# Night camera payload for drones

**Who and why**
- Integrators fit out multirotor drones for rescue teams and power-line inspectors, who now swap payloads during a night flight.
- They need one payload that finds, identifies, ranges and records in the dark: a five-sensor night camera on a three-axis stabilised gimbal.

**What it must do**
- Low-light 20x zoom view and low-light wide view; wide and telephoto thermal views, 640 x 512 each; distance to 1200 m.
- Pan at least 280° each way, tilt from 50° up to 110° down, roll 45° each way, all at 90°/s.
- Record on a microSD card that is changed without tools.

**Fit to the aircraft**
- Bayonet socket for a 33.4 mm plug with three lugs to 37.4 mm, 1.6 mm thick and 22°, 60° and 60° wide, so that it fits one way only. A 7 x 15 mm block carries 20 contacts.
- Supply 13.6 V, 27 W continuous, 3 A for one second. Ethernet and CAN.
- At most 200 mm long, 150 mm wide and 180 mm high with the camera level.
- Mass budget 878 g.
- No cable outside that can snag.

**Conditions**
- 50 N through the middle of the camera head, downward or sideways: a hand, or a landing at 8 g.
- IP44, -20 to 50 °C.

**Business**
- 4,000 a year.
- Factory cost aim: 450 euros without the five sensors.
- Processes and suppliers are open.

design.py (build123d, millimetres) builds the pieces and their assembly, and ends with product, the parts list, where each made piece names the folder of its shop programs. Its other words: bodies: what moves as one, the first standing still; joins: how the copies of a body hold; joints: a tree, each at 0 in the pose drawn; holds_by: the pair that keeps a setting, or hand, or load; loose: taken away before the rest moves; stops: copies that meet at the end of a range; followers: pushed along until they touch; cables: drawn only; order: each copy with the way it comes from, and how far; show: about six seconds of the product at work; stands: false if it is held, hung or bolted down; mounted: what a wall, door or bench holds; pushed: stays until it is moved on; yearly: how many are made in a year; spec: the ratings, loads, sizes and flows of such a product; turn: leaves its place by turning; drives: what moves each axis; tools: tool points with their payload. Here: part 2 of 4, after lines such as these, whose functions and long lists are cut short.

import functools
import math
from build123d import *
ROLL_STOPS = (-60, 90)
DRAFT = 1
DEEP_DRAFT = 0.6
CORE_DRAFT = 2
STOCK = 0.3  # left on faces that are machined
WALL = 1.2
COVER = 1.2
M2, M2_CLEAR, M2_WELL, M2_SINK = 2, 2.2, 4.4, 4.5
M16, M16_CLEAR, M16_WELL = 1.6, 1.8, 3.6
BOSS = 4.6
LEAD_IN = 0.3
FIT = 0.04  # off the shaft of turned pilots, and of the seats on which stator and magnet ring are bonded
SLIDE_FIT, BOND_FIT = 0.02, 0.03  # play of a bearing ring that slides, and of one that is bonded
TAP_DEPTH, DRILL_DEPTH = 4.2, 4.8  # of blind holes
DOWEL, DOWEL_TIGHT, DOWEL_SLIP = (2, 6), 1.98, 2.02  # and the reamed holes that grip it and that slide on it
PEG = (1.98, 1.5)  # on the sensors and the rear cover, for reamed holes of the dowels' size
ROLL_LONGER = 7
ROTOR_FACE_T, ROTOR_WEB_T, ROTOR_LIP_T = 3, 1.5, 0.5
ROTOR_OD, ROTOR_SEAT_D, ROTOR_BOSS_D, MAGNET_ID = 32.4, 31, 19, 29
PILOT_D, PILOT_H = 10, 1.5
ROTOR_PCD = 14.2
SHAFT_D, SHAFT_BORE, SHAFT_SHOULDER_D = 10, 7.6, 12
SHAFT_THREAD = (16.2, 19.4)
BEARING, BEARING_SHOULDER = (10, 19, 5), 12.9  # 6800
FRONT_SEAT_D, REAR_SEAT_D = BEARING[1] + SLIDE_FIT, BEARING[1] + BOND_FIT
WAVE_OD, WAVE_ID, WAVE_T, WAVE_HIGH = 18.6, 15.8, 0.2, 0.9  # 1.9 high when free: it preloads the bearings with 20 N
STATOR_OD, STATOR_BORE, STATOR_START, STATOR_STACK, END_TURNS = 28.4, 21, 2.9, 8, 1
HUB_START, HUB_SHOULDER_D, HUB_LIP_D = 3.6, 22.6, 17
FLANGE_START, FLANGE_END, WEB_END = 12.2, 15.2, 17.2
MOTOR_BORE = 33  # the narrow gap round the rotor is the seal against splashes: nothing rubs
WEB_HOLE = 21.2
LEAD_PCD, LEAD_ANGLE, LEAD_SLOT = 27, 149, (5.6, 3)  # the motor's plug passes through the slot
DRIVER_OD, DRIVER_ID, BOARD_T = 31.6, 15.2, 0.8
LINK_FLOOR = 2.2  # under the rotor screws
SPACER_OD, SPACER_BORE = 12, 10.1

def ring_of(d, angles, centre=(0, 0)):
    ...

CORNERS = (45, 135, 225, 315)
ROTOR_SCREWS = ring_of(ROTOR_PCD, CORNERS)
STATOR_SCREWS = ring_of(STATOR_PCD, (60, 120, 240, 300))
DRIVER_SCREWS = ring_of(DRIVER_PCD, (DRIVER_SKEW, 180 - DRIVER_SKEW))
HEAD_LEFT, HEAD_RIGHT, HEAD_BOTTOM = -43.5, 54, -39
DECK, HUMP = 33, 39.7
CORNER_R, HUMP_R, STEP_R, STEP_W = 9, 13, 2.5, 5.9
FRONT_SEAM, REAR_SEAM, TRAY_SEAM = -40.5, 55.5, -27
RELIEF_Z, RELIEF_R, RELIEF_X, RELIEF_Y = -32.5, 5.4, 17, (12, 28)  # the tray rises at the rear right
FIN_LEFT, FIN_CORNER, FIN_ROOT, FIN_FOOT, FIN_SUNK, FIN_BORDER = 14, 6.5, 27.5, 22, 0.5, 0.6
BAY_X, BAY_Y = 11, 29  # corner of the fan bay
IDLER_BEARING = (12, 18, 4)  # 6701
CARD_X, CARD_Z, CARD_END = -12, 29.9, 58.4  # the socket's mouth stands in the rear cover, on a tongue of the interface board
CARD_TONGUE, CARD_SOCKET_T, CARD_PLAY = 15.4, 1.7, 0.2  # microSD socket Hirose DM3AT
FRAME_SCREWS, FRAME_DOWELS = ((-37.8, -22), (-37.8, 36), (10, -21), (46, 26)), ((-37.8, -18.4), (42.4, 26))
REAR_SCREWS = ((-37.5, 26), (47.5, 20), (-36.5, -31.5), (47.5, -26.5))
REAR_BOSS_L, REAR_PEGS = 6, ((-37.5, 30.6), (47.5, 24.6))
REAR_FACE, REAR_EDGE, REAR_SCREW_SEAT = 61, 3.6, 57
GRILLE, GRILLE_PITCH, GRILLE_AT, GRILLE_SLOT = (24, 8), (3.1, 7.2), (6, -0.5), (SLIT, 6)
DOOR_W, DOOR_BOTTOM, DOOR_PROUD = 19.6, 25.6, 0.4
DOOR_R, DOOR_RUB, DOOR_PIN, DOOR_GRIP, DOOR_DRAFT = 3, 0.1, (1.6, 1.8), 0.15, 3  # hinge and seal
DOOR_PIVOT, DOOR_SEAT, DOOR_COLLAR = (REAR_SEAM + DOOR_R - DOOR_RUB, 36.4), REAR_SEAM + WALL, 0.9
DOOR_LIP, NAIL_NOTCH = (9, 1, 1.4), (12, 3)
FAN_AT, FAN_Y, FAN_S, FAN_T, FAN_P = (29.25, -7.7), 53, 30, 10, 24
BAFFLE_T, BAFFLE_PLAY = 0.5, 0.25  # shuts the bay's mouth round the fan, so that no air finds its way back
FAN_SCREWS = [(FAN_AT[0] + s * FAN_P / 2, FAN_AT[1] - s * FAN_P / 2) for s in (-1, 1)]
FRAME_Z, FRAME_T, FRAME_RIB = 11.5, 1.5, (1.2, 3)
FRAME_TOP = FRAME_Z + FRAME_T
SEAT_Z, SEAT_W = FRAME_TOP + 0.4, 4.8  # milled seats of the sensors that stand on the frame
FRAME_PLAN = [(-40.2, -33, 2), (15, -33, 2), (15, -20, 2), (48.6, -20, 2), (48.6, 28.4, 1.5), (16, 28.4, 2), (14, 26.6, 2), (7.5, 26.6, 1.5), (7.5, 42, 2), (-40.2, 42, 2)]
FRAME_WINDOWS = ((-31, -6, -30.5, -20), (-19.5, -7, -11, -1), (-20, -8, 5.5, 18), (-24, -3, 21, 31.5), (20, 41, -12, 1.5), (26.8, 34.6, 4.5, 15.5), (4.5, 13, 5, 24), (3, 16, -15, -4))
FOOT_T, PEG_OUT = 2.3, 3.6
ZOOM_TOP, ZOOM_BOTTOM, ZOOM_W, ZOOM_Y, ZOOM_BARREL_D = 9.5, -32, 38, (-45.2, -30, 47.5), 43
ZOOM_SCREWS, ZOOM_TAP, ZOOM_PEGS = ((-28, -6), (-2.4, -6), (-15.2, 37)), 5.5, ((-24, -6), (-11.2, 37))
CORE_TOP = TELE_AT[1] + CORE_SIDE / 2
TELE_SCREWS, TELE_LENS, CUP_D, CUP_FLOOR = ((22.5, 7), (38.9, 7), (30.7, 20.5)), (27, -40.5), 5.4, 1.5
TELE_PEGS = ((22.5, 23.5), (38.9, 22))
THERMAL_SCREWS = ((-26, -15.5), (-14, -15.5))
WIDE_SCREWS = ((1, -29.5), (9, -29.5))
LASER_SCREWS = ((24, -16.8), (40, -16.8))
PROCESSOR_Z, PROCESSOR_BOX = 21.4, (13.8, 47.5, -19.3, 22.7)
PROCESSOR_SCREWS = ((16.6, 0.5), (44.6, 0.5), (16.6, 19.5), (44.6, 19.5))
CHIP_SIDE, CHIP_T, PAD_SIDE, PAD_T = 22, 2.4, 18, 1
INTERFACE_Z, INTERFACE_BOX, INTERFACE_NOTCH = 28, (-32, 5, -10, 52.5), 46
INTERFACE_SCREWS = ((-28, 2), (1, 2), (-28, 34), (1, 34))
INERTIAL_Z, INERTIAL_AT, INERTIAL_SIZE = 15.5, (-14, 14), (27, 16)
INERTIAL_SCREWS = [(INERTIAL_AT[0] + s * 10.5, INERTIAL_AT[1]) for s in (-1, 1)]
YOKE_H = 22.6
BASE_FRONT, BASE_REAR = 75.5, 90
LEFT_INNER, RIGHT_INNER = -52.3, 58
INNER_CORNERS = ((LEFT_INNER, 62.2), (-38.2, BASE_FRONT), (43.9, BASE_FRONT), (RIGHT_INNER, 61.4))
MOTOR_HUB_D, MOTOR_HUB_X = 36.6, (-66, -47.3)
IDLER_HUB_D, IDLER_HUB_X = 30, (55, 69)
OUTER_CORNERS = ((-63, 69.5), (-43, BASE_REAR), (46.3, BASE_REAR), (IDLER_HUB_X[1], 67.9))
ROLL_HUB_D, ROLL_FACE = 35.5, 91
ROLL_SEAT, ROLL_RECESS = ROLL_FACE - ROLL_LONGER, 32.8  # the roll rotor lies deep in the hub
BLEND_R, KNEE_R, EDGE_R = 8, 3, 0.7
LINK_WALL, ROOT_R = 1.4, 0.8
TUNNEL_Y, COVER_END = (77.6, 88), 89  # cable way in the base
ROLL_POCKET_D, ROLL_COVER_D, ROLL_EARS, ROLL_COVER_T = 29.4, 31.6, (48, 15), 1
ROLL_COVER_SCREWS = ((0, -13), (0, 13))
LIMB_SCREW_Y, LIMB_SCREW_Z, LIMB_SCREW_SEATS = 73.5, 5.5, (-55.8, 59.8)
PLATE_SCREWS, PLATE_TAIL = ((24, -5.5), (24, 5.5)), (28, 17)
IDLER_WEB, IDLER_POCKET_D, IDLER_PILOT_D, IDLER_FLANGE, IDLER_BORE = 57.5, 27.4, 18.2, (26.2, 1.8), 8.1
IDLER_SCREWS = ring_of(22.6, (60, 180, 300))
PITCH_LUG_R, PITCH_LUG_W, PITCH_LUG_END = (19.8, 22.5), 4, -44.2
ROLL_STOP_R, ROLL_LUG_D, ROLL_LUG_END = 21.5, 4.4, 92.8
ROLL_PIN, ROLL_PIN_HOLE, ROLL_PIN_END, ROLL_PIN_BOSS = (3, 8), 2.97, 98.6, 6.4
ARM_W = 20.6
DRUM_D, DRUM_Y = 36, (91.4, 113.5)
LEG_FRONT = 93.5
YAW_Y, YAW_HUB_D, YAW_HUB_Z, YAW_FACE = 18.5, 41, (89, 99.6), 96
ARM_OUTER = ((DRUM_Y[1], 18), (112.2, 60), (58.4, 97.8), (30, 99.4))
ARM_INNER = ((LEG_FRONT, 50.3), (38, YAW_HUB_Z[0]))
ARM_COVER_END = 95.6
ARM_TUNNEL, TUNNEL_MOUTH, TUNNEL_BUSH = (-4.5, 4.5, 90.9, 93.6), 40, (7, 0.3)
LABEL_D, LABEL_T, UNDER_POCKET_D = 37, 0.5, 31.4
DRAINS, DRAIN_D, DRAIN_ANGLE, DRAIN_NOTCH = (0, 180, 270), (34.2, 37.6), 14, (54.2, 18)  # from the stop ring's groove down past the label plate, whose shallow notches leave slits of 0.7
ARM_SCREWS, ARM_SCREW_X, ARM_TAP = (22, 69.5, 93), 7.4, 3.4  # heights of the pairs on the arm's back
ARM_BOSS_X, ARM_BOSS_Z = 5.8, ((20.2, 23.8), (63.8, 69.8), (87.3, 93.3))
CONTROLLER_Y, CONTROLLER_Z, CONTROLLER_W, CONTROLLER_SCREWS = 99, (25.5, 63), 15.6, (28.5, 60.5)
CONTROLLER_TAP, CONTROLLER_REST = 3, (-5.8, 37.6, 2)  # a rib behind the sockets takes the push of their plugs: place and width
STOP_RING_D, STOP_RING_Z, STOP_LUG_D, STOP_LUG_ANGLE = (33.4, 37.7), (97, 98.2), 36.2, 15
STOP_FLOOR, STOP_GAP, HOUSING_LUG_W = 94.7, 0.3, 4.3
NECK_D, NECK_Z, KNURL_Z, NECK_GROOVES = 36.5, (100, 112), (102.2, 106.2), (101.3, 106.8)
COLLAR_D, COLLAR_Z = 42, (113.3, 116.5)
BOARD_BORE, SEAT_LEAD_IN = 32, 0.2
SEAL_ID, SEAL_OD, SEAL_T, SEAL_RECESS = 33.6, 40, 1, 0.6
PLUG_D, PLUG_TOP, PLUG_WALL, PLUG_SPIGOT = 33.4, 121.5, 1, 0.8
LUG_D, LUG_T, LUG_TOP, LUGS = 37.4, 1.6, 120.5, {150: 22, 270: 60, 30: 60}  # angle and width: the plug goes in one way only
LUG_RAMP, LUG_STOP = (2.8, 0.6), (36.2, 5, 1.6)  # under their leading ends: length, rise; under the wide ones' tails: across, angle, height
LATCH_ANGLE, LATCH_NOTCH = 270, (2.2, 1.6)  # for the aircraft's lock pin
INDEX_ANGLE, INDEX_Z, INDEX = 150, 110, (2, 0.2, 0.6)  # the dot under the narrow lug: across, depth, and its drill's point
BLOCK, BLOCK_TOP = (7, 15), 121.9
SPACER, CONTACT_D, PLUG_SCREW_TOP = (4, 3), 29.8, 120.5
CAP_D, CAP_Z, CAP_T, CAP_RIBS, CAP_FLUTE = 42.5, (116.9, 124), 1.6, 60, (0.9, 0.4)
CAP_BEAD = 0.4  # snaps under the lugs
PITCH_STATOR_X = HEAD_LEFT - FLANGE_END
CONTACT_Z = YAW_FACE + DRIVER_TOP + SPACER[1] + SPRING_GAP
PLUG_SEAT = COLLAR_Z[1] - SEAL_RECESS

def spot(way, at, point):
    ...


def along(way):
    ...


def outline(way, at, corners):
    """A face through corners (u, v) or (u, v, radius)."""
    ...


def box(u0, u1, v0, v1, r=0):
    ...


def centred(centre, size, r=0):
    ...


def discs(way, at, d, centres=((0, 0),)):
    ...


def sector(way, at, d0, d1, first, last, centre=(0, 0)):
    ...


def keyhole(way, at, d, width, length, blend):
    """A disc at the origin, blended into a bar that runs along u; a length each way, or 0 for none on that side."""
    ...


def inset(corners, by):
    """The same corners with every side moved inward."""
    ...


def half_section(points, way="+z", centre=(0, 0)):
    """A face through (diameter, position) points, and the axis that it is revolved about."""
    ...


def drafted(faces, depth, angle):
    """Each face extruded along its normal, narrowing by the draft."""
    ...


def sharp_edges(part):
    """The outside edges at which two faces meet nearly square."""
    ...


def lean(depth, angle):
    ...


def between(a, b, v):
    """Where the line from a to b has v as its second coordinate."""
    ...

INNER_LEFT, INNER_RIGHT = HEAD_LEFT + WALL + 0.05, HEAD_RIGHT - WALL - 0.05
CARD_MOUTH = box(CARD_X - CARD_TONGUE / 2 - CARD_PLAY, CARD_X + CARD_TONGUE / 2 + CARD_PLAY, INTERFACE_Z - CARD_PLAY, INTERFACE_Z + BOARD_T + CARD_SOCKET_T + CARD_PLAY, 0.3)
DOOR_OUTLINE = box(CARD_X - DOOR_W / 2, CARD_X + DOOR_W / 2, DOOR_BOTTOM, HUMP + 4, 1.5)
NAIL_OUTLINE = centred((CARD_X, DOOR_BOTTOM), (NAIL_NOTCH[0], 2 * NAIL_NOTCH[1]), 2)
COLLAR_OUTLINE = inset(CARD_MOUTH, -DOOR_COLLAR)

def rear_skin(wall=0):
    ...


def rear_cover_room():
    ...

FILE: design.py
@functools.cache
def rear_cover_openings():
    """Grille, screw wells, and the notch for the card door, with a floor that shuts the shell's window."""
    deep = REAR_FACE - REAR_SEAM
    places = [(GRILLE_AT[0] + (i - (GRILLE[0] - 1) / 2) * GRILLE_PITCH[0], GRILLE_AT[1] + (k - (GRILLE[1] - 1) / 2) * GRILLE_PITCH[1]) for i in range(GRILLE[0]) for k in range(GRILLE[1])]
    clear = lambda x, z, at, reach: abs(x - at[0]) > reach[0] or abs(z - at[1]) > reach[1]
    free = [p for p in places if clear(*p, (CARD_X, HUMP), (DOOR_W / 2 + 2.3, HUMP - DOOR_BOTTOM + 4.5)) and clear(*p, (CARD_X, HUMP), (NAIL_NOTCH[0] / 2 + 2.3, HUMP - DOOR_BOTTOM + NAIL_NOTCH[1] + 4.5)) and all(clear(*p, at, (3.3, 5.4)) for at in FAN_SCREWS)]
    with BuildPart() as openings:
        add(drafted([outline("-y", REAR_FACE, centred(p, GRILLE_SLOT)) for p in free], WALL, 4))
        add(drafted(discs("-y", REAR_FACE, M2_WELL + 0.3, REAR_SCREWS), REAR_FACE - REAR_SCREW_SEAT, DRAFT))
        add(drafted(discs("-y", REAR_SCREW_SEAT, M2_CLEAR + 0.1, REAR_SCREWS), REAR_SCREW_SEAT - REAR_SEAM, DRAFT))
        with BuildPart():
            add(drafted(outline("-y", REAR_FACE, inset(DOOR_OUTLINE, -0.2)), deep, DRAFT))
            add(drafted(outline("-y", REAR_FACE, NAIL_OUTLINE), deep, DRAFT))
            add(drafted(outline("+y", REAR_SEAM, box(HEAD_LEFT, BAY_X, 0, DOOR_PIVOT[1] - DOOR_R - 0.4)), DOOR_SEAT - REAR_SEAM, 5), mode=Mode.SUBTRACT)
    return openings.part


def card_mouth():
    return drafted(outline("+y", REAR_SEAM, inset(CARD_MOUTH, -0.05)), CARD_END - REAR_SEAM, DRAFT)


def make_rear_cover():
    with BuildPart() as cover:
        add(rear_skin())
        add(rear_cover_room(), mode=Mode.SUBTRACT)
        add(rear_cover_openings(), mode=Mode.SUBTRACT)
        # Collar round the card's socket, which leaves no gap that a card could enter
        add(drafted(outline("+y", DOOR_SEAT, COLLAR_OUTLINE), CARD_END - DOOR_SEAT, DRAFT))
        add(card_mouth(), mode=Mode.SUBTRACT)
        # Pegs for the shell, and bosses for the fan
        add(drafted(discs("-y", REAR_SEAM, PEG[0], REAR_PEGS), PEG[1], 3))
        tall = REAR_FACE - WALL - FAN_Y - BAFFLE_T
        add(drafted(discs("-y", REAR_FACE - WALL, BOSS, FAN_SCREWS), tall, DRAFT))
        add(drafted(discs("+y", FAN_Y + BAFFLE_T, 1.8, FAN_SCREWS), tall, 0.5), mode=Mode.SUBTRACT)
    return cover.part


def make_card_door():
    (y, z), face = DOOR_PIVOT, REAR_FACE + DOOR_PROUD
    left, right = CARD_X - DOOR_W / 2, CARD_X + DOOR_W / 2
    with BuildPart() as door:
        # It swings up about two pins; its round heel rubs on the shell, so that it stays where it is put
        with BuildSketch(Plane.YZ.offset(left)):
            Polygon((DOOR_SEAT, DOOR_BOTTOM), (face, DOOR_BOTTOM), (face, z), (DOOR_SEAT, z), align=None)
            with Locations(DOOR_PIVOT):
                Circle(DOOR_R)
        extrude(amount=DOOR_W)
        with BuildPart(mode=Mode.INTERSECT):
            add(drafted([outline(way, y, DOOR_OUTLINE) for way in ("-y", "+y")], DOOR_R + 1, DOOR_DRAFT))
        extrude(discs("+x", left - DOOR_PIN[1], DOOR_PIN[0], [DOOR_PIVOT]), amount=DOOR_W + 2 * DOOR_PIN[1])
        # The hollows that grip the collar and take the card's end, and one that cores the heel
        add(drafted(outline("+y", DOOR_SEAT, inset(COLLAR_OUTLINE, DOOR_GRIP)), CARD_END + 0.1 - DOOR_SEAT, DRAFT), mode=Mode.SUBTRACT)
        add(drafted(outline("+y", DOOR_SEAT, centred((CARD_X, CARD_Z), (12.4, 2.2), 0.5)), face - DOOR_SEAT - 1.4, DRAFT), mode=Mode.SUBTRACT)
        add(drafted(outline("+y", y - DOOR_R, box(left + 2.5, right - 2.5, z - DOOR_R - 0.3, z + 1.2, 0.8)), 2 * DOOR_R - 1.8, CORE_DRAFT), mode=Mode.SUBTRACT)
        # Finger rib, and the lip under which a nail lifts it
        add(drafted(outline("+y", face, centred((CARD_X, DOOR_BOTTOM + 3), (9, 1.4), 0.6)), 0.5, 15))
        width, reach, thick = DOOR_LIP
        add(drafted(outline("+y", face - thick, centred((CARD_X, DOOR_BOTTOM), (width, 2 * reach), 0.8)), thick, DOOR_DRAFT))
    return door.part


BAFFLE_STEP, BAFFLE_TOP = REAR_SCREWS[3][0] - 3, FIN_ROOT - WALL  # it goes round the bosses of the two screws on the right
BAFFLE_OUTLINE = inset([(BAY_X + WALL + 0.4, HEAD_BOTTOM + WALL), (RELIEF_X - 0.6, HEAD_BOTTOM + WALL), (RELIEF_X + STEP_W - 0.6, RELIEF_Z + WALL), (BAFFLE_STEP, RELIEF_Z + WALL), (BAFFLE_STEP, REAR_SCREWS[3][1] + 2.4),
                        (INNER_RIGHT - 0.4, REAR_SCREWS[3][1] + 2.4), (INNER_RIGHT - 0.4, REAR_SCREWS[1][1] - 2.6), (BAFFLE_STEP, REAR_SCREWS[1][1] - 2.6), (BAFFLE_STEP, BAFFLE_TOP), (BAY_X + WALL + 0.4, BAFFLE_TOP)], BAFFLE_PLAY)
BAFFLE_HOLES = ((FAN_S - 3, [FAN_AT]), (M2_CLEAR + 0.1, FAN_SCREWS))


def make_fan_baffle():
    with BuildPart() as baffle:
        extrude(outline("+z", 0, BAFFLE_OUTLINE), amount=BAFFLE_T)
        for d, centres in BAFFLE_HOLES:
            extrude(discs("+z", 0, d, centres), amount=BAFFLE_T, mode=Mode.SUBTRACT)
    return baffle.part


# Yoke
YOKE_OUTER = [(MOTOR_HUB_X[0], -25), (MOTOR_HUB_X[0], MOTOR_HUB_D / 2 + 3, 60), *[(*c, KNEE_R) for c in OUTER_CORNERS], (IDLER_HUB_X[1], -25)]
ROLL_LUG_ANGLE = 2 * math.degrees(math.asin((ROLL_PIN[0] + ROLL_LUG_D) / 4 / ROLL_STOP_R))
ROLL_LUGS = ring_of(2 * ROLL_STOP_R, (90 + ROLL_STOPS[0] - ROLL_LUG_ANGLE, 90 + ROLL_STOPS[1] + ROLL_LUG_ANGLE))
REACH = 80  # of spaces that run out past a link
LIP_GAP = 45  # each way from the channel
LIMB_SCREWS = [(LIMB_SCREW_Y, s * LIMB_SCREW_Z) for s in (-1, 1)]


def fork(corners):
    """The space between the limbs, with draft each way from the parting."""
    tall = MOTOR_HUB_D / 2 + 1
    with BuildPart() as space:
        for way, at in (("-z", tall), ("+z", -tall)):
            add(drafted(outline(way, at, inset(corners, -lean(tall, 0.75))), tall, 0.75))
    return space.part


@functools.cache
def yoke_skin():
    with BuildPart() as skin:
        for way, x, d in (("+x", MOTOR_HUB_X[0], MOTOR_HUB_D), ("-x", IDLER_HUB_X[1], IDLER_HUB_D)):
            extrude(keyhole(way, x, d, YOKE_H, (0, BASE_REAR), BLEND_R), amount=35)
        extrude(keyhole("+y", BASE_FRONT, ROLL_HUB_D, YOKE_H, (40, 40), BLEND_R / 2), amount=BASE_REAR - BASE_FRONT)
        extrude(outline("+z", -MOTOR_HUB_D, YOKE_OUTER), amount=2 * MOTOR_HUB_D, mode=Mode.INTERSECT)
        with BuildPart(mode=Mode.SUBTRACT):
            add(fork([(LEFT_INNER, -30), (*INNER_CORNERS[0], KNEE_R), *[(x + math.copysign(2, -x), y + 2) for x, y in INNER_CORNERS[1:3]], (*INNER_CORNERS[3], KNEE_R), (RIGHT_INNER, -30)]))
            split(bisect_by=Plane.XZ.offset(-BASE_FRONT))
        fillet(sharp_edges(skin.part), EDGE_R)
        with BuildPart():
            extrude(discs("+x", MOTOR_HUB_X[0] + 5, MOTOR_HUB_D), amount=20)
            extrude(discs("-x", IDLER_HUB_X[1] - 5, IDLER_HUB_D), amount=20)
            add(fork(box(MOTOR_HUB_X[1], IDLER_HUB_X[0], -30, 30)), mode=Mode.SUBTRACT)
    return skin.part


def limb_cover_space(side):
    """All that lies outside the seam of the left (0) or right (1) limb's cover."""
    inner = inset(YOKE_OUTER, COVER)
    line, edge = (inner[:4], OUTER_CORNERS[:2]) if side == 0 else (inner[:3:-1], OUTER_CORNERS[:1:-1])
    out = -1 if side == 0 else 1
    end = between(*edge, COVER_END)
    foot = between(*line[-2:], end[1] - COVER * math.sqrt(0.5))
    return extrude(outline("+z", -REACH, [(line[0][0], -REACH), *line[1:-1], foot, (foot[0] + out * REACH, foot[1] + REACH), (out * 2 * REACH, foot[1] + REACH), (out * 2 * REACH, -REACH)]), amount=2 * REACH, mode=Mode.PRIVATE)


@functools.cache
def limb_room(side):
    """The cable channel of a limb, which runs on through the base to the roll hub."""
    way, outside, half = (("+x", MOTOR_HUB_X[0]), ("-x", IDLER_HUB_X[1]))[side] + (YOKE_H / 2 - LINK_WALL - 0.1,)
    floor = inset([(LEFT_INNER, -30), *INNER_CORNERS, (RIGHT_INNER, -30)], -LINK_WALL - 0.3)
    floor[2:4] = [between(floor[1], floor[2], TUNNEL_Y[0]), (0, TUNNEL_Y[0] + 0.6), between(floor[3], floor[4], TUNNEL_Y[0])]
    seat, out = LIMB_SCREW_SEATS[side], math.copysign(1, outside)
    with BuildPart() as room:
        add(drafted(outline(way, outside, box(6, TUNNEL_Y[1] + 0.55, -half, half, 1.5)), abs(outside) - 10, 0.75))
        extrude(outline("+z", -half, floor), amount=2 * half, mode=Mode.SUBTRACT)
        fillet([e for e in sharp_edges(room.part) if 20 < e.center().Y and 11 < abs(e.center().X) < abs(outside) - 1], ROOT_R)
        behind = ROLL_SEAT - LINK_FLOOR
        revolve(*half_section([(0, behind - 0.4), (ROLL_HUB_D - 0.3, behind + 0.1), (ROLL_HUB_D - 0.3, ROLL_FACE), (0, ROLL_FACE)], "+y"), mode=Mode.SUBTRACT)
        top = seat - out * COVER
        add(drafted(discs("-x" if side == 0 else "+x", top - out * 15, M16 + 2.9, LIMB_SCREWS), 15, DRAFT), mode=Mode.SUBTRACT)
        if side == 0:
            bosses = [outline("-x", MOTOR_HUB_X[1], box(10, y + 2.8, *sorted((z - math.copysign(2.8, z), 3 * z)), 2.5)) for y, z in PLATE_SCREWS]
            add(drafted(bosses + discs("-x", MOTOR_HUB_X[1], MOTOR_HUB_D + 0.4), MOTOR_HUB_X[1] - PITCH_STATOR_X, CORE_DRAFT), mode=Mode.SUBTRACT)
            add(drafted(discs(way, outside, MOTOR_BORE - 2 * STOCK), MOTOR_HUB_X[1] - outside + 0.5, DEEP_DRAFT))
        else:
            add(drafted(discs(way, outside, IDLER_POCKET_D), outside - IDLER_WEB - STOCK, DRAFT))
            add(drafted(discs(way, IDLER_WEB + STOCK, IDLER_PILOT_D - 2 * STOCK), IDLER_WEB - IDLER_HUB_X[0] + 1, CORE_DRAFT))
    return room.part


def roll_cover_outline(way, at, grow=0):
    return keyhole(way, at, ROLL_COVER_D + 2 * grow, ROLL_EARS[1] + 2 * grow, (ROLL_EARS[0] / 2 + grow,) * 2, 2 - grow)


@functools.cache
def roll_pocket():
    deep = ROLL_SEAT - LINK_FLOOR - BASE_FRONT
    with BuildPart() as pocket:
        add(drafted(discs("+y", BASE_FRONT, ROLL_POCKET_D), deep, DRAFT))
        for x, z in ROLL_COVER_SCREWS:
            add(drafted(outline("-y", BASE_FRONT + deep, box(x - 2.3, x + 2.3, *sorted((z - math.copysign(2.3, z), z * 1.5)), 2.1)), deep, DRAFT), mode=Mode.SUBTRACT)
        add(drafted(roll_cover_outline("+y", BASE_FRONT, 0.2), ROLL_COVER_T, 3))
    return pocket.part


def roll_recess():
    return drafted(discs("-y", ROLL_FACE, ROLL_RECESS - 2 * STOCK), ROLL_LONGER - STOCK, CORE_DRAFT)


@functools.cache
def yoke_casting():
    with BuildPart() as yoke:
        add(yoke_skin())
        for side in (0, 1):
            add(limb_cover_space(side), mode=Mode.SUBTRACT)
            add(limb_room(side), mode=Mode.SUBTRACT)
        add(drafted(discs("+y", BASE_REAR - 1, ROLL_HUB_D - 0.05), ROLL_FACE + 1 - BASE_REAR, CORE_DRAFT))
        add(roll_recess(), mode=Mode.SUBTRACT)
        add(roll_pocket(), mode=Mode.SUBTRACT)
        # Lugs of the roll and pitch stops
        add(drafted(discs("+y", BASE_REAR, ROLL_LUG_D + 0.1, ROLL_LUGS), ROLL_LUG_END - BASE_REAR, CORE_DRAFT))
        (near, far), root, face, hub = PITCH_LUG_R, LEFT_INNER - 0.5, MOTOR_HUB_X[1] - 0.2, MOTOR_HUB_D / 2 - 0.8
        lug = [(root, hub), (face, hub), (face, near), (PITCH_LUG_END, near), (PITCH_LUG_END, far), (root, far)]
        add(drafted([outline(way, 0, lug) for way in ("+z", "-z")], PITCH_LUG_W / 2, CORE_DRAFT))
    return yoke.part


def make_yoke():
    with BuildPart() as yoke:
        add(yoke_casting())
        # Seat, pilot and screw holes for the roll rotor
        revolve(*half_section([(0, ROLL_FACE), (ROLL_RECESS + 2 * LEAD_IN, ROLL_FACE), (ROLL_RECESS, ROLL_FACE - LEAD_IN), (ROLL_RECESS, ROLL_SEAT), (0, ROLL_SEAT)], "+y"), mode=Mode.SUBTRACT)
        revolve(*pilot_hole("+y", ROLL_SEAT, (0, 0)), mode=Mode.SUBTRACT)
        extrude(discs("-y", ROLL_SEAT, M2_CLEAR, ROTOR_SCREWS), amount=LINK_FLOOR, mode=Mode.SUBTRACT)
        # Bore for the pitch motor
        mouth = MOTOR_HUB_X[0] + COVER
        revolve(*half_section([(0, mouth), (MOTOR_BORE + 2 * LEAD_IN, mouth), (MOTOR_BORE, mouth + LEAD_IN), (MOTOR_BORE, MOTOR_HUB_X[1] + 0.5), (0, MOTOR_HUB_X[1] + 0.5)], "+x"), mode=Mode.SUBTRACT)
        # Seat for the idler shaft
        seat = [(0, IDLER_WEB + 1), (IDLER_FLANGE[0] + 0.3, IDLER_WEB + 1), (IDLER_FLANGE[0] + 0.3, IDLER_WEB), (IDLER_PILOT_D + 2 * LEAD_IN, IDLER_WEB), (IDLER_PILOT_D, IDLER_WEB - LEAD_IN), (IDLER_PILOT_D, IDLER_HUB_X[0] - 0.5), (0, IDLER_HUB_X[0] - 0.5)]
        revolve(*half_section(seat, "+x"), mode=Mode.SUBTRACT)
        # Tapped holes
        extrude(discs("-x", IDLER_WEB, M16, IDLER_SCREWS), amount=3, mode=Mode.SUBTRACT)
        extrude(discs("+x", PITCH_STATOR_X, M2, PLATE_SCREWS), amount=DRILL_DEPTH, mode=Mode.SUBTRACT)
        extrude(discs("+y", BASE_FRONT + ROLL_COVER_T, M16, ROLL_COVER_SCREWS), amount=DRILL_DEPTH, mode=Mode.SUBTRACT)
        for way, top in (("+x", LIMB_SCREW_SEATS[0] + COVER), ("-x", LIMB_SCREW_SEATS[1] - COVER)):
            extrude(discs(way, top, M16, LIMB_SCREWS), amount=DRILL_DEPTH, mode=Mode.SUBTRACT)
    return yoke.part


def pilot_hole(way, face, centre):
    """The hole that centres a rotor on a link whose face looks along way."""
    end = face - LINK_FLOOR - 0.5
    return half_section([(0, face), (PILOT_D + 2 * LEAD_IN, face), (PILOT_D, face - LEAD_IN), (PILOT_D, end), (0, end)], way, centre)


def limb_cover_wells(side):
    way, seat = (("+x", "-x")[side], LIMB_SCREW_SEATS[side])
    out = -along(way).X
    return drafted(discs(way, seat + out * 8, M16_WELL + 0.3, LIMB_SCREWS), 8, DRAFT) + drafted(discs(way, seat, M16_CLEAR + 0.1, LIMB_SCREWS), COVER, DRAFT)


def limb_cover(side):
    way, outside, bore = (("+x", MOTOR_HUB_X[0], MOTOR_BORE), ("-x", IDLER_HUB_X[1], IDLER_POCKET_D))[side]
    out, seat = -along(way).X, LIMB_SCREW_SEATS[side]
    with BuildPart() as cover:
        add(yoke_skin())
        add(limb_cover_space(side), mode=Mode.INTERSECT)
        # Wells for two screws, and the lip that centres it in the hub
        with BuildPart():
            add(drafted(discs(way, seat + out * 8, M16_WELL + 2.5, LIMB_SCREWS), 8 + COVER, DRAFT))
            extrude(outline("+z", -YOKE_H, inset(YOKE_OUTER, COVER / 2)), amount=2 * YOKE_H, mode=Mode.INTERSECT)
        add(limb_cover_wells(side), mode=Mode.SUBTRACT)
        add(drafted(sector(way, outside - out * COVER, bore - 2.3, bore - 0.3, LIP_GAP, 360 - LIP_GAP), 1, 3))
    return cover.part


def make_motor_limb_cover():
    return limb_cover(0)


def make_idler_limb_cover():
    return limb_cover(1)


SINK_HEAD = (3, 0.7)  # countersunk M1.6 head: across, deep


def make_roll_cover():
    with BuildPart() as cover:
        add(drafted(roll_cover_outline("+y", BASE_FRONT), ROLL_COVER_T, 3))
        for centre in ROLL_COVER_SCREWS:
            sunk = BASE_FRONT + SINK_HEAD[1] - (M16_CLEAR - M16) / 2
            revolve(*half_section([(0, BASE_FRONT), (SINK_HEAD[0], BASE_FRONT), (M16_CLEAR, sunk), (M16_CLEAR - 0.05, BASE_FRONT + ROLL_COVER_T), (0, BASE_FRONT + ROLL_COVER_T)], "+y", centre), mode=Mode.SUBTRACT)
    return cover.part


def make_pitch_plate():  # carries the pitch stator
    thick = WEB_END - FLANGE_END
    with BuildPart() as plate:
        extrude(keyhole("+z", 0, MOTOR_BORE - 0.4, PLATE_TAIL[1], (0, PLATE_TAIL[0]), 1), amount=thick)
        fillet(plate.edges().filter_by(Axis.Z).group_by(Axis.X)[-1], 1.5)
        extrude(discs("+z", 0, M2_CLEAR, PLATE_SCREWS), amount=thick, mode=Mode.SUBTRACT)
        add(web_holes().moved(Pos(0, 0, -FLANGE_END)), mode=Mode.SUBTRACT)
    return plate.part


def lead_slot(at):
    with BuildSketch(Plane.XY.offset(at), mode=Mode.PRIVATE) as slot:
        with PolarLocations(LEAD_PCD / 2, 1, LEAD_ANGLE):
            SlotOverall(*LEAD_SLOT, rotation=90)
    return slot.sketch.face()


@functools.cache
def web_holes():
    """What every web that carries a stator has: the hub's hole, four countersinks, two holes for the board's screws and the slot for the leads."""
    with BuildPart() as holes:
        for d, centres in ((WEB_HOLE, [(0, 0)]), (M2_CLEAR, STATOR_SCREWS + DRIVER_SCREWS)):
            extrude(discs("+z", FLANGE_END, d, centres), amount=WEB_END - FLANGE_END)
        extrude(lead_slot(FLANGE_END), amount=WEB_END - FLANGE_END)
        with Locations(*[(x, y, WEB_END) for x, y in STATOR_SCREWS]):
            Cone(M2_CLEAR / 2, M2_SINK / 2, (M2_SINK - M2_CLEAR) / 2, align=(Align.CENTER, Align.CENTER, Align.MAX))
    return holes.part


# Arm
ARM_PLAN = [(DRUM_Y[1], -DRUM_D), ARM_OUTER[0], (*ARM_OUTER[1], 8), (*ARM_OUTER[2], 4), ARM_OUTER[3], (ARM_OUTER[3][0], -DRUM_D)]
YAW_AXIS = (0, YAW_Y)
ON_ROLL_WEB = Location(Plane((0, ROLL_FACE, 0), x_dir=(1, 0, 0), z_dir=(0, 1, 0)))
ON_YAW_WEB = Pos(0, YAW_Y, YAW_FACE)
ON_PITCH_WEB = Location(Plane((HEAD_LEFT, 0, 0), x_dir=(0, 1, 0), z_dir=(-1, 0, 0)))
YAW_SCREWS = ring_of(ROTOR_PCD, CORNERS, YAW_AXIS)


def arm_back(x, z):
    """A place on the arm's back, whose z looks straight out of it."""
    a, b = ARM_OUTER[:2] if z < ARM_OUTER[1][1] else ARM_OUTER[1:3]
    return Plane(spot("+x", x, between(a, b, z)), x_dir=(1, 0, 0), z_dir=(0, b[1] - a[1], a[0] - b[0]))


ARM_SCREW_SEATS = [arm_back(side * ARM_SCREW_X, z) for z in ARM_SCREWS for side in (-1, 1)]


@functools.cache
def arm_skin():
    half, start = DRUM_D / 2 + 1, YAW_Y + 14
    under = [(LEG_FRONT, -DRUM_D), (*ARM_INNER[0], 5), between(*ARM_INNER, YAW_HUB_Z[1]), (0, YAW_HUB_Z[1]), (0, -DRUM_D)]
    with BuildPart() as skin:
        extrude(keyhole("+y", start, DRUM_D, ARM_W, (0, YAW_HUB_Z[1]), 4).rotate(Axis.Y, -90), amount=DRUM_Y[1] - start)
        extrude(outline("+x", -YAW_HUB_D, ARM_PLAN), amount=2 * YAW_HUB_D, mode=Mode.INTERSECT)
        for way, at in (("-x", half), ("+x", -half)):
            add(drafted(outline(way, at, inset(under, -lean(half, 0.75))), half, 0.75), mode=Mode.SUBTRACT)
        fillet([e for e in sharp_edges(skin.part) if e.center().Y > start + 0.5], EDGE_R)
        extrude(discs("+y", DRUM_Y[0], DRUM_D), amount=5)
        low, high = YAW_HUB_Z
        revolve(*half_section([(0, low), (YAW_HUB_D - 1.2, low), (YAW_HUB_D, low + 0.6), (YAW_HUB_D, high), (0, high)], "+z", YAW_AXIS))
    return skin.part


def arm_cover_space():
    inner = inset(ARM_PLAN, COVER)
    foot = between(inner[2], inner[3], ARM_COVER_END)
    return extrude(outline("+x", -REACH, [(inner[0][0], -REACH), *inner[1:3], foot, (foot[0] + 0.7 * REACH, foot[1] + REACH), (3 * REACH, foot[1] + REACH), (3 * REACH, -REACH)]), amount=2 * REACH, mode=Mode.PRIVATE)


@functools.cache
def arm_room():
    """The roll driver's pocket and the channel up the arm, which runs on into the yaw hub."""
    half, rear, web = ARM_W / 2 - LINK_WALL + 0.1, DRUM_Y[1], ROLL_FACE + WEB_END
    floor = inset([(LEG_FRONT, -DRUM_D), (*ARM_INNER[0], 5), between(*ARM_INNER, 110), (-20, 110), (-20, -DRUM_D)], -LINK_WALL - 0.1)
    with BuildPart() as room:
        add(drafted(outline("-y", rear, box(-half, half, 8, ARM_COVER_END + 0.7, 1.5)), rear - TUNNEL_MOUTH + 0.5, 0.7))
        extrude(outline("+x", -half, floor), amount=2 * half, mode=Mode.SUBTRACT)
        fillet([e for e in sharp_edges(room.part) if 20 < e.center().Z < YAW_HUB_Z[0] and e.center().Y < rear - 1], ROOT_R)
        add(drafted(discs("+y", DRUM_Y[0], DRUM_D + 0.6), web - DRUM_Y[0], DRAFT), mode=Mode.SUBTRACT)
        add(drafted(outline("-y", TUNNEL_MOUTH, box(*ARM_TUNNEL, 1)), 8.5, DRAFT))
        add(drafted(discs("-y", rear, MOTOR_BORE), rear - web, CORE_DRAFT))
        # Bosses for the cover, the stop pin and the controller
        for z, heights in zip(ARM_SCREWS, ARM_BOSS_Z):
            bosses = [outline("-y", arm_back(0, z).origin.Y + 3, box(*sorted((side * ARM_BOSS_X, side * ARM_W)), *heights, 1.5)) for side in (-1, 1)]
            add(drafted(bosses, 40, -0.7), mode=Mode.SUBTRACT)
        add(drafted(outline("+y", LEG_FRONT, centred((0, ROLL_STOP_R - 1), (ROLL_PIN_BOSS, ROLL_PIN_BOSS + 2), 2)), ROLL_PIN_END + 2.3 - LEG_FRONT, DRAFT), mode=Mode.SUBTRACT)
        for z, tall in zip(CONTROLLER_SCREWS, (6, 25)):
            add(drafted(discs("+y", CONTROLLER_Y - tall, BOSS - 0.4 + 2 * lean(tall, 1.5), [(0, z)]), tall, 1.5), mode=Mode.SUBTRACT)
        x, z, width = CONTROLLER_REST
        add(drafted(outline("+y", LEG_FRONT, box(-x - width / 2, ARM_W, z - width / 2, z + width / 2, 0.7)), CONTROLLER_Y - LEG_FRONT, CORE_DRAFT), mode=Mode.SUBTRACT)
    return room.part


def drum_pocket():
    return drafted(discs("+y", DRUM_Y[0], MOTOR_BORE - 2 * STOCK), ROLL_FACE + FLANGE_END - STOCK - DRUM_Y[0], DRAFT)


@functools.cache
def yaw_pocket():
    """The seat of the yaw rotor, with the ledge and lug for the floating stop ring."""
    top, ledge, floor = YAW_HUB_Z[1], STOP_RING_Z[0], STOP_FLOOR
    with BuildPart() as pocket:
        section = [(0, top), (STOP_RING_D[1] + 0.5, top), (STOP_RING_D[1] + 0.4, ledge), (STOP_LUG_D + 0.6, ledge), (STOP_LUG_D + 0.4, floor), (STOP_RING_D[0] - 0.5, floor), (STOP_RING_D[0] - 0.7, YAW_FACE + STOCK), (0, YAW_FACE + STOCK)]
        revolve(*half_section(section, "+z", YAW_AXIS))
        extrude(sector("+z", floor, STOP_RING_D[0], STOP_RING_D[1], 90 - STOP_LUG_ANGLE / 2, 90 + STOP_LUG_ANGLE / 2, YAW_AXIS), amount=ledge - floor, mode=Mode.SUBTRACT)
        extrude(sector("+z", floor, ROTOR_OD, STOP_RING_D[1], 90 - STOP_LUG_ANGLE / 2, 90 + STOP_LUG_ANGLE / 2, YAW_AXIS), amount=YAW_FACE - floor, mode=Mode.SUBTRACT)
    return pocket.part


@functools.cache
def label_pocket():
    low, roof = YAW_HUB_Z[0], YAW_FACE - LINK_FLOOR
    section = [(0, low), (LABEL_D + 0.5, low), (LABEL_D + 0.4, low + LABEL_T), (UNDER_POCKET_D, low + LABEL_T), (UNDER_POCKET_D - 0.2, roof - 1.6), (UNDER_POCKET_D - 3.4, roof), (0, roof)]
    return revolve(*half_section(section, "+z", YAW_AXIS), mode=Mode.PRIVATE)


def drains():
    mouths = [sector("+z", YAW_HUB_Z[0], *DRAIN_D, a - DRAIN_ANGLE / 2, a + DRAIN_ANGLE / 2, YAW_AXIS) for a in DRAINS]
    return drafted(mouths, STOP_RING_Z[0] - YAW_HUB_Z[0], CORE_DRAFT)


@functools.cache
def arm_casting():
    with BuildPart() as arm:
        add(arm_skin())
        for hollow in (arm_cover_space(), arm_room(), drum_pocket(), yaw_pocket(), label_pocket(), drains()):
            add(hollow, mode=Mode.SUBTRACT)
    return arm.part


def make_arm():
    floor = ROLL_FACE + FLANGE_END
    with BuildPart() as arm:
        add(arm_casting())
        # Bore and web for the roll motor
        revolve(*half_section([(0, DRUM_Y[0]), (MOTOR_BORE + 2 * LEAD_IN, DRUM_Y[0]), (MOTOR_BORE, DRUM_Y[0] + LEAD_IN), (MOTOR_BORE, floor), (0, floor)], "+y"), mode=Mode.SUBTRACT)
        add(web_holes().moved(ON_ROLL_WEB), mode=Mode.SUBTRACT)
        # Face, pilot and screw holes for the yaw rotor
        extrude(discs("+z", YAW_FACE, MOTOR_BORE, [YAW_AXIS]), amount=1, mode=Mode.SUBTRACT)
        revolve(*pilot_hole("+z", YAW_FACE, YAW_AXIS), mode=Mode.SUBTRACT)
        extrude(discs("-z", YAW_FACE, M2_CLEAR, YAW_SCREWS), amount=LINK_FLOOR, mode=Mode.SUBTRACT)
        # Hole of the roll stop's pin, and tapped holes
        extrude(discs("+y", LEG_FRONT - 0.5, ROLL_PIN_HOLE, [(0, ROLL_STOP_R)]), amount=ROLL_PIN_END - LEG_FRONT + 0.5, mode=Mode.SUBTRACT)
        with Locations(*ARM_SCREW_SEATS):
            Cylinder(M16 / 2, COVER + ARM_TAP + DRILL_DEPTH - TAP_DEPTH, align=(Align.CENTER, Align.CENTER, Align.MAX), mode=Mode.SUBTRACT)
        extrude(discs("-y", CONTROLLER_Y, M16, [(0, z) for z in CONTROLLER_SCREWS]), amount=CONTROLLER_TAP + DRILL_DEPTH - TAP_DEPTH, mode=Mode.SUBTRACT)
    return arm.part

@functools.cache
def arm_cover_casting():
    with BuildPart() as cover:
        add(arm_skin())
        add(arm_cover_space(), mode=Mode.INTERSECT)
        # The lip that centres it in the drum
        add(drafted(sector("-y", DRUM_Y[1] - COVER, MOTOR_BORE - 2.4, MOTOR_BORE - 0.4, 90 + LIP_GAP, 450 - LIP_GAP), 1, 3))
    return cover.part


def make_arm_cover():
    """Of metal, and screwed to both side walls, it closes the channel to a box that is stiff against twisting."""
    with BuildPart() as cover:
        add(arm_cover_casting())
        with Locations(*ARM_SCREW_SEATS):
            CounterSinkHole(M16_CLEAR / 2, SINK_HEAD[0] / 2, COVER + 0.5, 90)
    return cover.part


LABEL_NOTCHES = ring_of(DRAIN_NOTCH[0], DRAINS)


def make_label_plate():
    with BuildPart() as plate:
        extrude(discs("+z", 0, LABEL_D), amount=LABEL_T)
        extrude(discs("+z", 0, DRAIN_NOTCH[1], LABEL_NOTCHES), amount=LABEL_T, mode=Mode.SUBTRACT)
    return plate.part


def make_stop_ring():  # floats in a groove full of grease, between a lug on the arm and one on the housing
    low, high = STOP_RING_Z
    with BuildPart() as ring:
        revolve(*half_section([(STOP_RING_D[0], low), (STOP_RING_D[1], low), (STOP_RING_D[1], high), (STOP_RING_D[0], high)]))
        extrude(sector("+z", STOP_FLOOR + STOP_GAP, STOP_RING_D[0], STOP_LUG_D, 270 - STOP_LUG_ANGLE / 2, 270 + STOP_LUG_ANGLE / 2), amount=NECK_Z[0] - STOP_FLOOR - 2 * STOP_GAP)
    return ring.part


# Mount, drawn about the yaw axis
HOUSING_LUG_Z = STOP_RING_Z[1] + STOP_GAP
NECK_GROOVE = (0.5, 0.3)
INDEX_SEAT = Plane(spot("+z", INDEX_Z, ring_of(NECK_D, [INDEX_ANGLE])[0]), z_dir=spot("+z", 0, ring_of(2, [INDEX_ANGLE])[0]))
HOUSING_OUTSIDE = [(NECK_D, HOUSING_LUG_Z), (NECK_D, NECK_Z[1]), (COLLAR_D, COLLAR_Z[0]), (COLLAR_D, COLLAR_Z[1] - LEAD_IN), (COLLAR_D - 2 * LEAD_IN, COLLAR_Z[1])]
HOUSING_INSIDE = [(SEAL_OD + 0.2, COLLAR_Z[1]), (SEAL_OD + 0.2, PLUG_SEAT), (BOARD_BORE + 2 * SEAT_LEAD_IN, PLUG_SEAT), (BOARD_BORE, PLUG_SEAT - SEAT_LEAD_IN), (BOARD_BORE, YAW_FACE + WEB_END), (0, YAW_FACE + WEB_END),
                  (0, YAW_FACE + FLANGE_END), (MOTOR_BORE, YAW_FACE + FLANGE_END), (MOTOR_BORE, HOUSING_LUG_Z + LEAD_IN), (MOTOR_BORE + 2 * LEAD_IN, HOUSING_LUG_Z)]


def make_yaw_housing():
    with BuildPart() as housing:
        revolve(*half_section(HOUSING_OUTSIDE + HOUSING_INSIDE))
        width, depth = NECK_GROOVE
        for z in NECK_GROOVES:
            revolve(*half_section([(NECK_D - 2 * depth, z), (NECK_D, z), (NECK_D, z + width), (NECK_D - 2 * depth, z + width)]), mode=Mode.SUBTRACT)
        d, deep, tip = INDEX
        with Locations(INDEX_SEAT):
            Cylinder(d / 2, 2 * deep, mode=Mode.SUBTRACT)
        with Locations(INDEX_SEAT.offset(-deep)):
            Cone(0, d / 2, tip, align=(Align.CENTER, Align.CENTER, Align.MAX), mode=Mode.SUBTRACT)
        # All of the rim is cut back but the stop's lug
        with BuildPart(mode=Mode.SUBTRACT):
            extrude(discs("-z", NECK_Z[0], COLLAR_D), amount=2)
            extrude(outline("-z", NECK_Z[0], box(-HOUSING_LUG_W / 2, HOUSING_LUG_W / 2, 0, COLLAR_D)), amount=2, mode=Mode.SUBTRACT)
        add(web_holes().moved(Pos(0, 0, YAW_FACE)), mode=Mode.SUBTRACT)
    return housing.part


@functools.cache
def plug_room():
    roof, board = PLUG_TOP - PLUG_WALL, CONTACT_Z + BOARD_T
    with BuildPart() as room:
        add(drafted(discs("+z", PLUG_SEAT - PLUG_SPIGOT, CONTACT_D + 0.6), roof - PLUG_SEAT + PLUG_SPIGOT, DRAFT))
        for x, y in DRIVER_SCREWS:
            add(drafted(outline("-z", roof, box(*sorted((x - math.copysign(3, x), x * 1.6)), y - 3, y + 3, 2.8)), roof - board, CORE_DRAFT), mode=Mode.SUBTRACT)
    return room.part


@functools.cache
def plug_openings():
    with BuildPart() as openings:
        add(drafted(outline("-z", PLUG_TOP, inset(centred((0, 0), BLOCK, 1), -0.2)), PLUG_WALL, DRAFT))
        sunk = PLUG_SCREW_TOP - (M2_SINK - M2_CLEAR) / 2
        for centre in DRIVER_SCREWS:
            revolve(*half_section([(0, PLUG_TOP), (M2_SINK + 0.1, PLUG_TOP), (M2_SINK, PLUG_SCREW_TOP), (M2_CLEAR, sunk), (M2_CLEAR - 0.02, CONTACT_Z + BOARD_T), (0, CONTACT_Z + BOARD_T)], "+z", centre))
    return openings.part


def make_plug_plate():
    under, (run, rise), (stop_d, stop_angle, stop_h) = LUG_TOP - LUG_T, LUG_RAMP, LUG_STOP
    with BuildPart() as plug:
        spigot = BOARD_BORE - 0.2
        revolve(*half_section([(0, PLUG_SEAT - PLUG_SPIGOT), (spigot - 0.1, PLUG_SEAT - PLUG_SPIGOT), (spigot, PLUG_SEAT), (PLUG_D - 0.15, PLUG_SEAT), (PLUG_D, LUG_TOP), (PLUG_D - 0.1, PLUG_TOP), (0, PLUG_TOP)]))
        for angle, width in LUGS.items():
            lead, tail = angle + width / 2, angle - width / 2
            with BuildPart():
                extrude(sector("+z", under, PLUG_D - 1, LUG_D, tail, lead), amount=LUG_T)
                ramp = outline("+x", 0, [(-run, under), (run, under), (run, under + 2 * rise)])
                extrude(ramp.rotate(Axis.Z, lead), amount=LUG_D, mode=Mode.SUBTRACT)
                if angle != INDEX_ANGLE:
                    add(drafted(sector("-z", under, PLUG_D - 1, stop_d, tail, tail + stop_angle), stop_h, DRAFT))
        width, depth = LATCH_NOTCH
        extrude(outline("+z", under, box(LUG_D / 2 - depth, LUG_D, -width / 2, width / 2, 0.5)).rotate(Axis.Z, LATCH_ANGLE), amount=LUG_T, mode=Mode.SUBTRACT)
        add(plug_room(), mode=Mode.SUBTRACT)
        add(plug_openings(), mode=Mode.SUBTRACT)
    return plug.part


def make_plug_gasket():
    with BuildPart() as gasket:
        revolve(*half_section([(SEAL_ID, 0), (SEAL_OD, 0), (SEAL_OD, SEAL_T), (SEAL_ID, SEAL_T)]))
    return gasket.part


def cap_room():
    roof, under = CAP_Z[1] - CAP_T, LUG_TOP - LUG_T
    return half_section([(0, CAP_Z[0]), (LUG_D + 1, CAP_Z[0]), (LUG_D - 2 * CAP_BEAD, under - 0.7), (LUG_D, under), (LUG_D - 0.1, LUG_TOP), (LUG_D - 1.2, LUG_TOP), (LUG_D - 1.3, roof), (0, roof)])


def make_plug_cap():
    low, high = CAP_Z
    with BuildPart() as cap:
        revolve(*half_section([(0, low), (CAP_D, low), (CAP_D - 0.3, high - 0.8), (CAP_D - 1.9, high), (0, high)]))
        revolve(*cap_room(), mode=Mode.SUBTRACT)
        width, depth = CAP_FLUTE
        with BuildPart(mode=Mode.PRIVATE) as flute:
            add(drafted(outline("-z", high, box(CAP_D / 2 - depth - 0.2, CAP_D, -width / 2 - 0.1, width / 2 + 0.1)), high - low - 0.6, DRAFT))
        with PolarLocations(0, CAP_RIBS):
            add(flute.part, mode=Mode.SUBTRACT)
    return cap.part


# Motor cartridge and idler
FRONT_SEAT_END = HUB_START + BEARING[2] + WAVE_HIGH
NUT_SEAT = WEB_END - 0.2
REAR_SEAT = NUT_SEAT - BEARING[2]
SPACER_LENGTH = REAR_SEAT - HUB_START - BEARING[2]
IDLER_LENGTH = IDLER_WEB - HEAD_RIGHT + IDLER_BEARING[2] + 0.5
IDLER_HOLES = [(-u, v) for u, v in IDLER_SCREWS]
IDLER_PILOT_L = IDLER_WEB - IDLER_HUB_X[0]
IDLER_JOURNAL = IDLER_BEARING[0] - SLIDE_FIT
IDLER_OUTSIDE = [(IDLER_FLANGE[0], -IDLER_FLANGE[1]), (IDLER_FLANGE[0], 0), (IDLER_PILOT_D - FIT, 0), (IDLER_PILOT_D - FIT, IDLER_PILOT_L - LEAD_IN), (IDLER_PILOT_D - FIT - 0.6, IDLER_PILOT_L), (IDLER_JOURNAL, IDLER_PILOT_L), (IDLER_JOURNAL, IDLER_LENGTH - LEAD_IN), (IDLER_JOURNAL - 0.6, IDLER_LENGTH)]


def hub_outside(longer):
    seat, nose, shoulder, flange = STATOR_BORE - FIT, HUB_START - longer, STATOR_START + STATOR_STACK - longer, MOTOR_BORE - FIT
    return [(seat - 0.6, nose), (seat, nose + LEAD_IN), (seat, shoulder), (HUB_SHOULDER_D, shoulder), (HUB_SHOULDER_D, FLANGE_START),
            (flange, FLANGE_START), (flange, FLANGE_END - LEAD_IN), (flange - 0.6, FLANGE_END), (STATOR_BORE, FLANGE_END), (STATOR_BORE, WEB_END)]


def hub_front_seat(longer):
    return [(d, z - longer) for d, z in ((FRONT_SEAT_D + 2 * LEAD_IN, HUB_START), (FRONT_SEAT_D, HUB_START + LEAD_IN), (FRONT_SEAT_D, FRONT_SEAT_END), (HUB_LIP_D, FRONT_SEAT_END))]


def stator_hub(longer):
    rear_seat = [(REAR_SEAT_D + 2 * LEAD_IN, WEB_END), (REAR_SEAT_D, WEB_END - LEAD_IN), (REAR_SEAT_D, REAR_SEAT), (HUB_LIP_D, REAR_SEAT)]
    with BuildPart() as hub:
        revolve(*half_section(hub_outside(longer) + rear_seat + hub_front_seat(longer)[::-1]))
        extrude([*discs("+z", FLANGE_START, M2, STATOR_SCREWS + DRIVER_SCREWS), lead_slot(FLANGE_START)], amount=FLANGE_END - FLANGE_START, mode=Mode.SUBTRACT)
    return hub.part


def make_stator_hub():
    return stator_hub(0)


def make_roll_hub():
    return stator_hub(ROLL_LONGER)


def shaft_outside(longer):
    pilot, seat = PILOT_D - FIT, ROTOR_SEAT_D - FIT
    flange = [(pilot - 0.6, -PILOT_H), (pilot, LEAD_IN - PILOT_H), (pilot, 0), (ROTOR_OD, 0), (ROTOR_OD, ROTOR_LIP_T), (seat, ROTOR_LIP_T), (seat, ROTOR_WEB_T - 0.2), (seat - 0.4, ROTOR_WEB_T),
              (ROTOR_BOSS_D, ROTOR_WEB_T), (ROTOR_BOSS_D, ROTOR_FACE_T), (SHAFT_SHOULDER_D, ROTOR_FACE_T), (SHAFT_SHOULDER_D, HUB_START), (SHAFT_D, HUB_START)]
    return [(d, z - longer) for d, z in flange] + [(SHAFT_D, SHAFT_THREAD[1] - 0.5), (SHAFT_D - 1, SHAFT_THREAD[1])]


def rotor_shaft(longer):
    start, end = -PILOT_H - longer, SHAFT_THREAD[1]
    inside = [(SHAFT_BORE + 2 * LEAD_IN, end), (SHAFT_BORE, end - LEAD_IN), (SHAFT_BORE, start + LEAD_IN), (SHAFT_BORE + 2 * LEAD_IN, start)]
    with BuildPart() as shaft:
        revolve(*half_section(shaft_outside(longer) + inside))
        extrude(discs("+z", -longer, M2, ROTOR_SCREWS), amount=ROTOR_FACE_T, mode=Mode.SUBTRACT)
    return shaft.part


def make_rotor_shaft():
    return rotor_shaft(0)


def make_roll_shaft():
    return rotor_shaft(ROLL_LONGER)


def make_idler_shaft():
    inside = [(IDLER_BORE + 1, IDLER_LENGTH), (IDLER_BORE, IDLER_LENGTH - 0.5), (IDLER_BORE, 0.5 - IDLER_FLANGE[1]), (IDLER_BORE + 1, -IDLER_FLANGE[1])]
    with BuildPart() as shaft:
        revolve(*half_section(IDLER_OUTSIDE + inside))
        extrude(discs("-z", 0, M16_CLEAR, IDLER_HOLES), amount=IDLER_FLANGE[1], mode=Mode.SUBTRACT)
    return shaft.part


def tube(d, bore, start, end):
    with BuildPart() as sleeve:
        revolve(*half_section([(bore, start), (d, start), (d, end), (bore, end)]))
    return sleeve.part


def make_bearing_spacer():
    return tube(SPACER_OD, SPACER_BORE, 0, SPACER_LENGTH)


def make_roll_spacer():
    return tube(SPACER_OD, SPACER_BORE, 0, SPACER_LENGTH + ROLL_LONGER)


# Optical frame
FRAME_POSTS = ((PROCESSOR_SCREWS, PROCESSOR_Z), (INTERFACE_SCREWS, INTERFACE_Z), (INERTIAL_SCREWS, INERTIAL_Z))
FOOT_SCREWS = THERMAL_SCREWS + WIDE_SCREWS + LASER_SCREWS
FOOT_BOSS_Z = ZOOM_TOP + 0.6
FEET = {screws: ((screws[0][0] - PEG_OUT, screws[0][1]), (screws[1][0] + PEG_OUT, screws[1][1])) for screws in (THERMAL_SCREWS, WIDE_SCREWS, LASER_SCREWS)}  # and the pegs beside them
FOOT_PEGS = sum(FEET.values(), ())


@functools.cache
def frame_casting():
    rib, tall = FRAME_RIB
    left, across = INTERFACE_BOX[0] - 1.4, INTERFACE_SCREWS[0][1]
    deep = FRAME_Z - CORE_TOP + STOCK
    with BuildPart() as frame:
        add(drafted(outline("+z", FRAME_Z, FRAME_PLAN), FRAME_T, CORE_DRAFT))
        add(drafted([outline("-z", FRAME_TOP, box(*window, 2)) for window in FRAME_WINDOWS], FRAME_T, CORE_DRAFT), mode=Mode.SUBTRACT)
        # Ribs, and posts for the boards
        add(drafted([outline("+z", FRAME_TOP, box(left - rib / 2 - 0.1, left + rib / 2 + 0.1, -30, 40)), outline("+z", FRAME_TOP, box(left, 13, across - rib / 2 - 0.1, across + rib / 2 + 0.1))], tall, CORE_DRAFT))
        for centres, top in FRAME_POSTS:
            add(drafted(discs("+z", FRAME_TOP, BOSS - 0.4 + 2 * lean(top - FRAME_TOP, 1.5), centres), top - FRAME_TOP, 1.5))
        seats = [outline("+z", FRAME_TOP, box(x0 - 2, x1 + 2, y - SEAT_W / 2, y + SEAT_W / 2, 1.5)) for (x0, y), (x1, _) in FEET.values()]
        add(drafted(seats, SEAT_Z + STOCK - FRAME_TOP, 10))
        # Below it: pads for the zoom block, bosses under the cameras' feet, and cups and posts down to the telephoto core
        add(drafted(discs("-z", FRAME_Z, BOSS + 0.7, ZOOM_SCREWS + ZOOM_PEGS), FRAME_Z - ZOOM_TOP + STOCK, 5))
        add(drafted(discs("-z", FRAME_Z, BOSS + 0.3, FOOT_SCREWS), FRAME_Z - FOOT_BOSS_Z, 5))
        add(drafted(discs("-z", FRAME_Z, CUP_D + 2 * WALL, TELE_SCREWS), deep, CORE_DRAFT))
        add(drafted(discs("-z", FRAME_Z, BOSS, TELE_PEGS), deep, DRAFT))
        add(drafted(discs("-z", FRAME_TOP, CUP_D, TELE_SCREWS), FRAME_TOP - CORE_TOP - CUP_FLOOR, CORE_DRAFT), mode=Mode.SUBTRACT)
    return frame.part


def make_optical_frame():
    with BuildPart() as frame:
        add(frame_casting())
        extrude([outline("+z", SEAT_Z, box(x0 - 2.5, x1 + 2.5, y - 3, y + 3)) for (x0, y), (x1, _) in FEET.values()], amount=1, mode=Mode.SUBTRACT)
        extrude(discs("-z", ZOOM_TOP, BOSS + 1, ZOOM_SCREWS + ZOOM_PEGS) + discs("-z", CORE_TOP, 2 * CUP_D, TELE_SCREWS + TELE_PEGS), amount=1, mode=Mode.SUBTRACT)
        extrude(discs("-z", SEAT_Z, DOWEL_SLIP, FOOT_PEGS + ZOOM_PEGS + FRAME_DOWELS), amount=SEAT_Z - ZOOM_TOP, mode=Mode.SUBTRACT)
        extrude(discs("+z", CORE_TOP, DOWEL_SLIP, TELE_PEGS), amount=PEG[1] + 1, mode=Mode.SUBTRACT)
        extrude(discs("-z", FRAME_TOP, M2_CLEAR, FRAME_SCREWS + ZOOM_SCREWS + TELE_SCREWS), amount=FRAME_TOP - CORE_TOP, mode=Mode.SUBTRACT)
        extrude(discs("-z", SEAT_Z, M2, FOOT_SCREWS), amount=SEAT_Z - FOOT_BOSS_Z, mode=Mode.SUBTRACT)
        for centres, top in FRAME_POSTS:
            extrude(discs("-z", top, M2, centres), amount=DRILL_DEPTH, mode=Mode.SUBTRACT)
    return frame.part


PAD_OUTLINE = centred((0, 0), (PAD_SIDE, PAD_SIDE), 1)


def make_thermal_pad():
    with BuildPart() as pad:
        extrude(outline("+z", 0, PAD_OUTLINE), amount=PAD_T)
    return pad.part


# Circuit boards
def bare_board(corners, holes, d=M2_CLEAR):
    with BuildPart() as board:
        extrude(outline("+z", 0, corners), amount=BOARD_T)
        extrude(discs("+z", 0, d, holes), amount=BOARD_T, mode=Mode.SUBTRACT)
    return board.part


def make_processor_board():
    return bare_board(box(*PROCESSOR_BOX, 1.5), PROCESSOR_SCREWS)


def make_interface_board():
    (left, right, front, rear), x0, x1 = INTERFACE_BOX, CARD_X - CARD_TONGUE / 2, CARD_X + CARD_TONGUE / 2
    corners = [(left, front, 1.5), (right, front, 1.5), (right, rear, 1.5), (x1, rear, 1), (x1, CARD_END, 0.5), (x0, CARD_END, 0.5), (x0, INTERFACE_NOTCH, 1), (left, INTERFACE_NOTCH, 1.5)]
    return bare_board(corners, INTERFACE_SCREWS)


def make_inertial_board():
    return bare_board(centred(INERTIAL_AT, INERTIAL_SIZE, 1.5), INERTIAL_SCREWS)


def make_controller_board():
    return bare_board(box(-CONTROLLER_W / 2, CONTROLLER_W / 2, *CONTROLLER_Z, 1.5), [(0, z) for z in CONTROLLER_SCREWS], M16_CLEAR)


def make_driver_board():
    with BuildPart() as board:
        with BuildSketch():
            Circle(DRIVER_OD / 2)
            Circle(DRIVER_ID / 2, mode=Mode.SUBTRACT)
            with Locations(*DRIVER_SCREWS):
                Circle(M2_CLEAR / 2, mode=Mode.SUBTRACT)
            with PolarLocations(DRIVER_OD / 2, 1, LEAD_ANGLE):
                SlotOverall(DRIVER_OD - LEAD_PCD + 2, 2, mode=Mode.SUBTRACT)
        extrude(amount=BOARD_T)
    return board.part


INSULATOR_HOLES = ((DRIVER_ID, [(0, 0)]), (M2_CLEAR, DRIVER_SCREWS), (LEAD_SLOT[0], ring_of(DRIVER_OD - 2, [LEAD_ANGLE])))
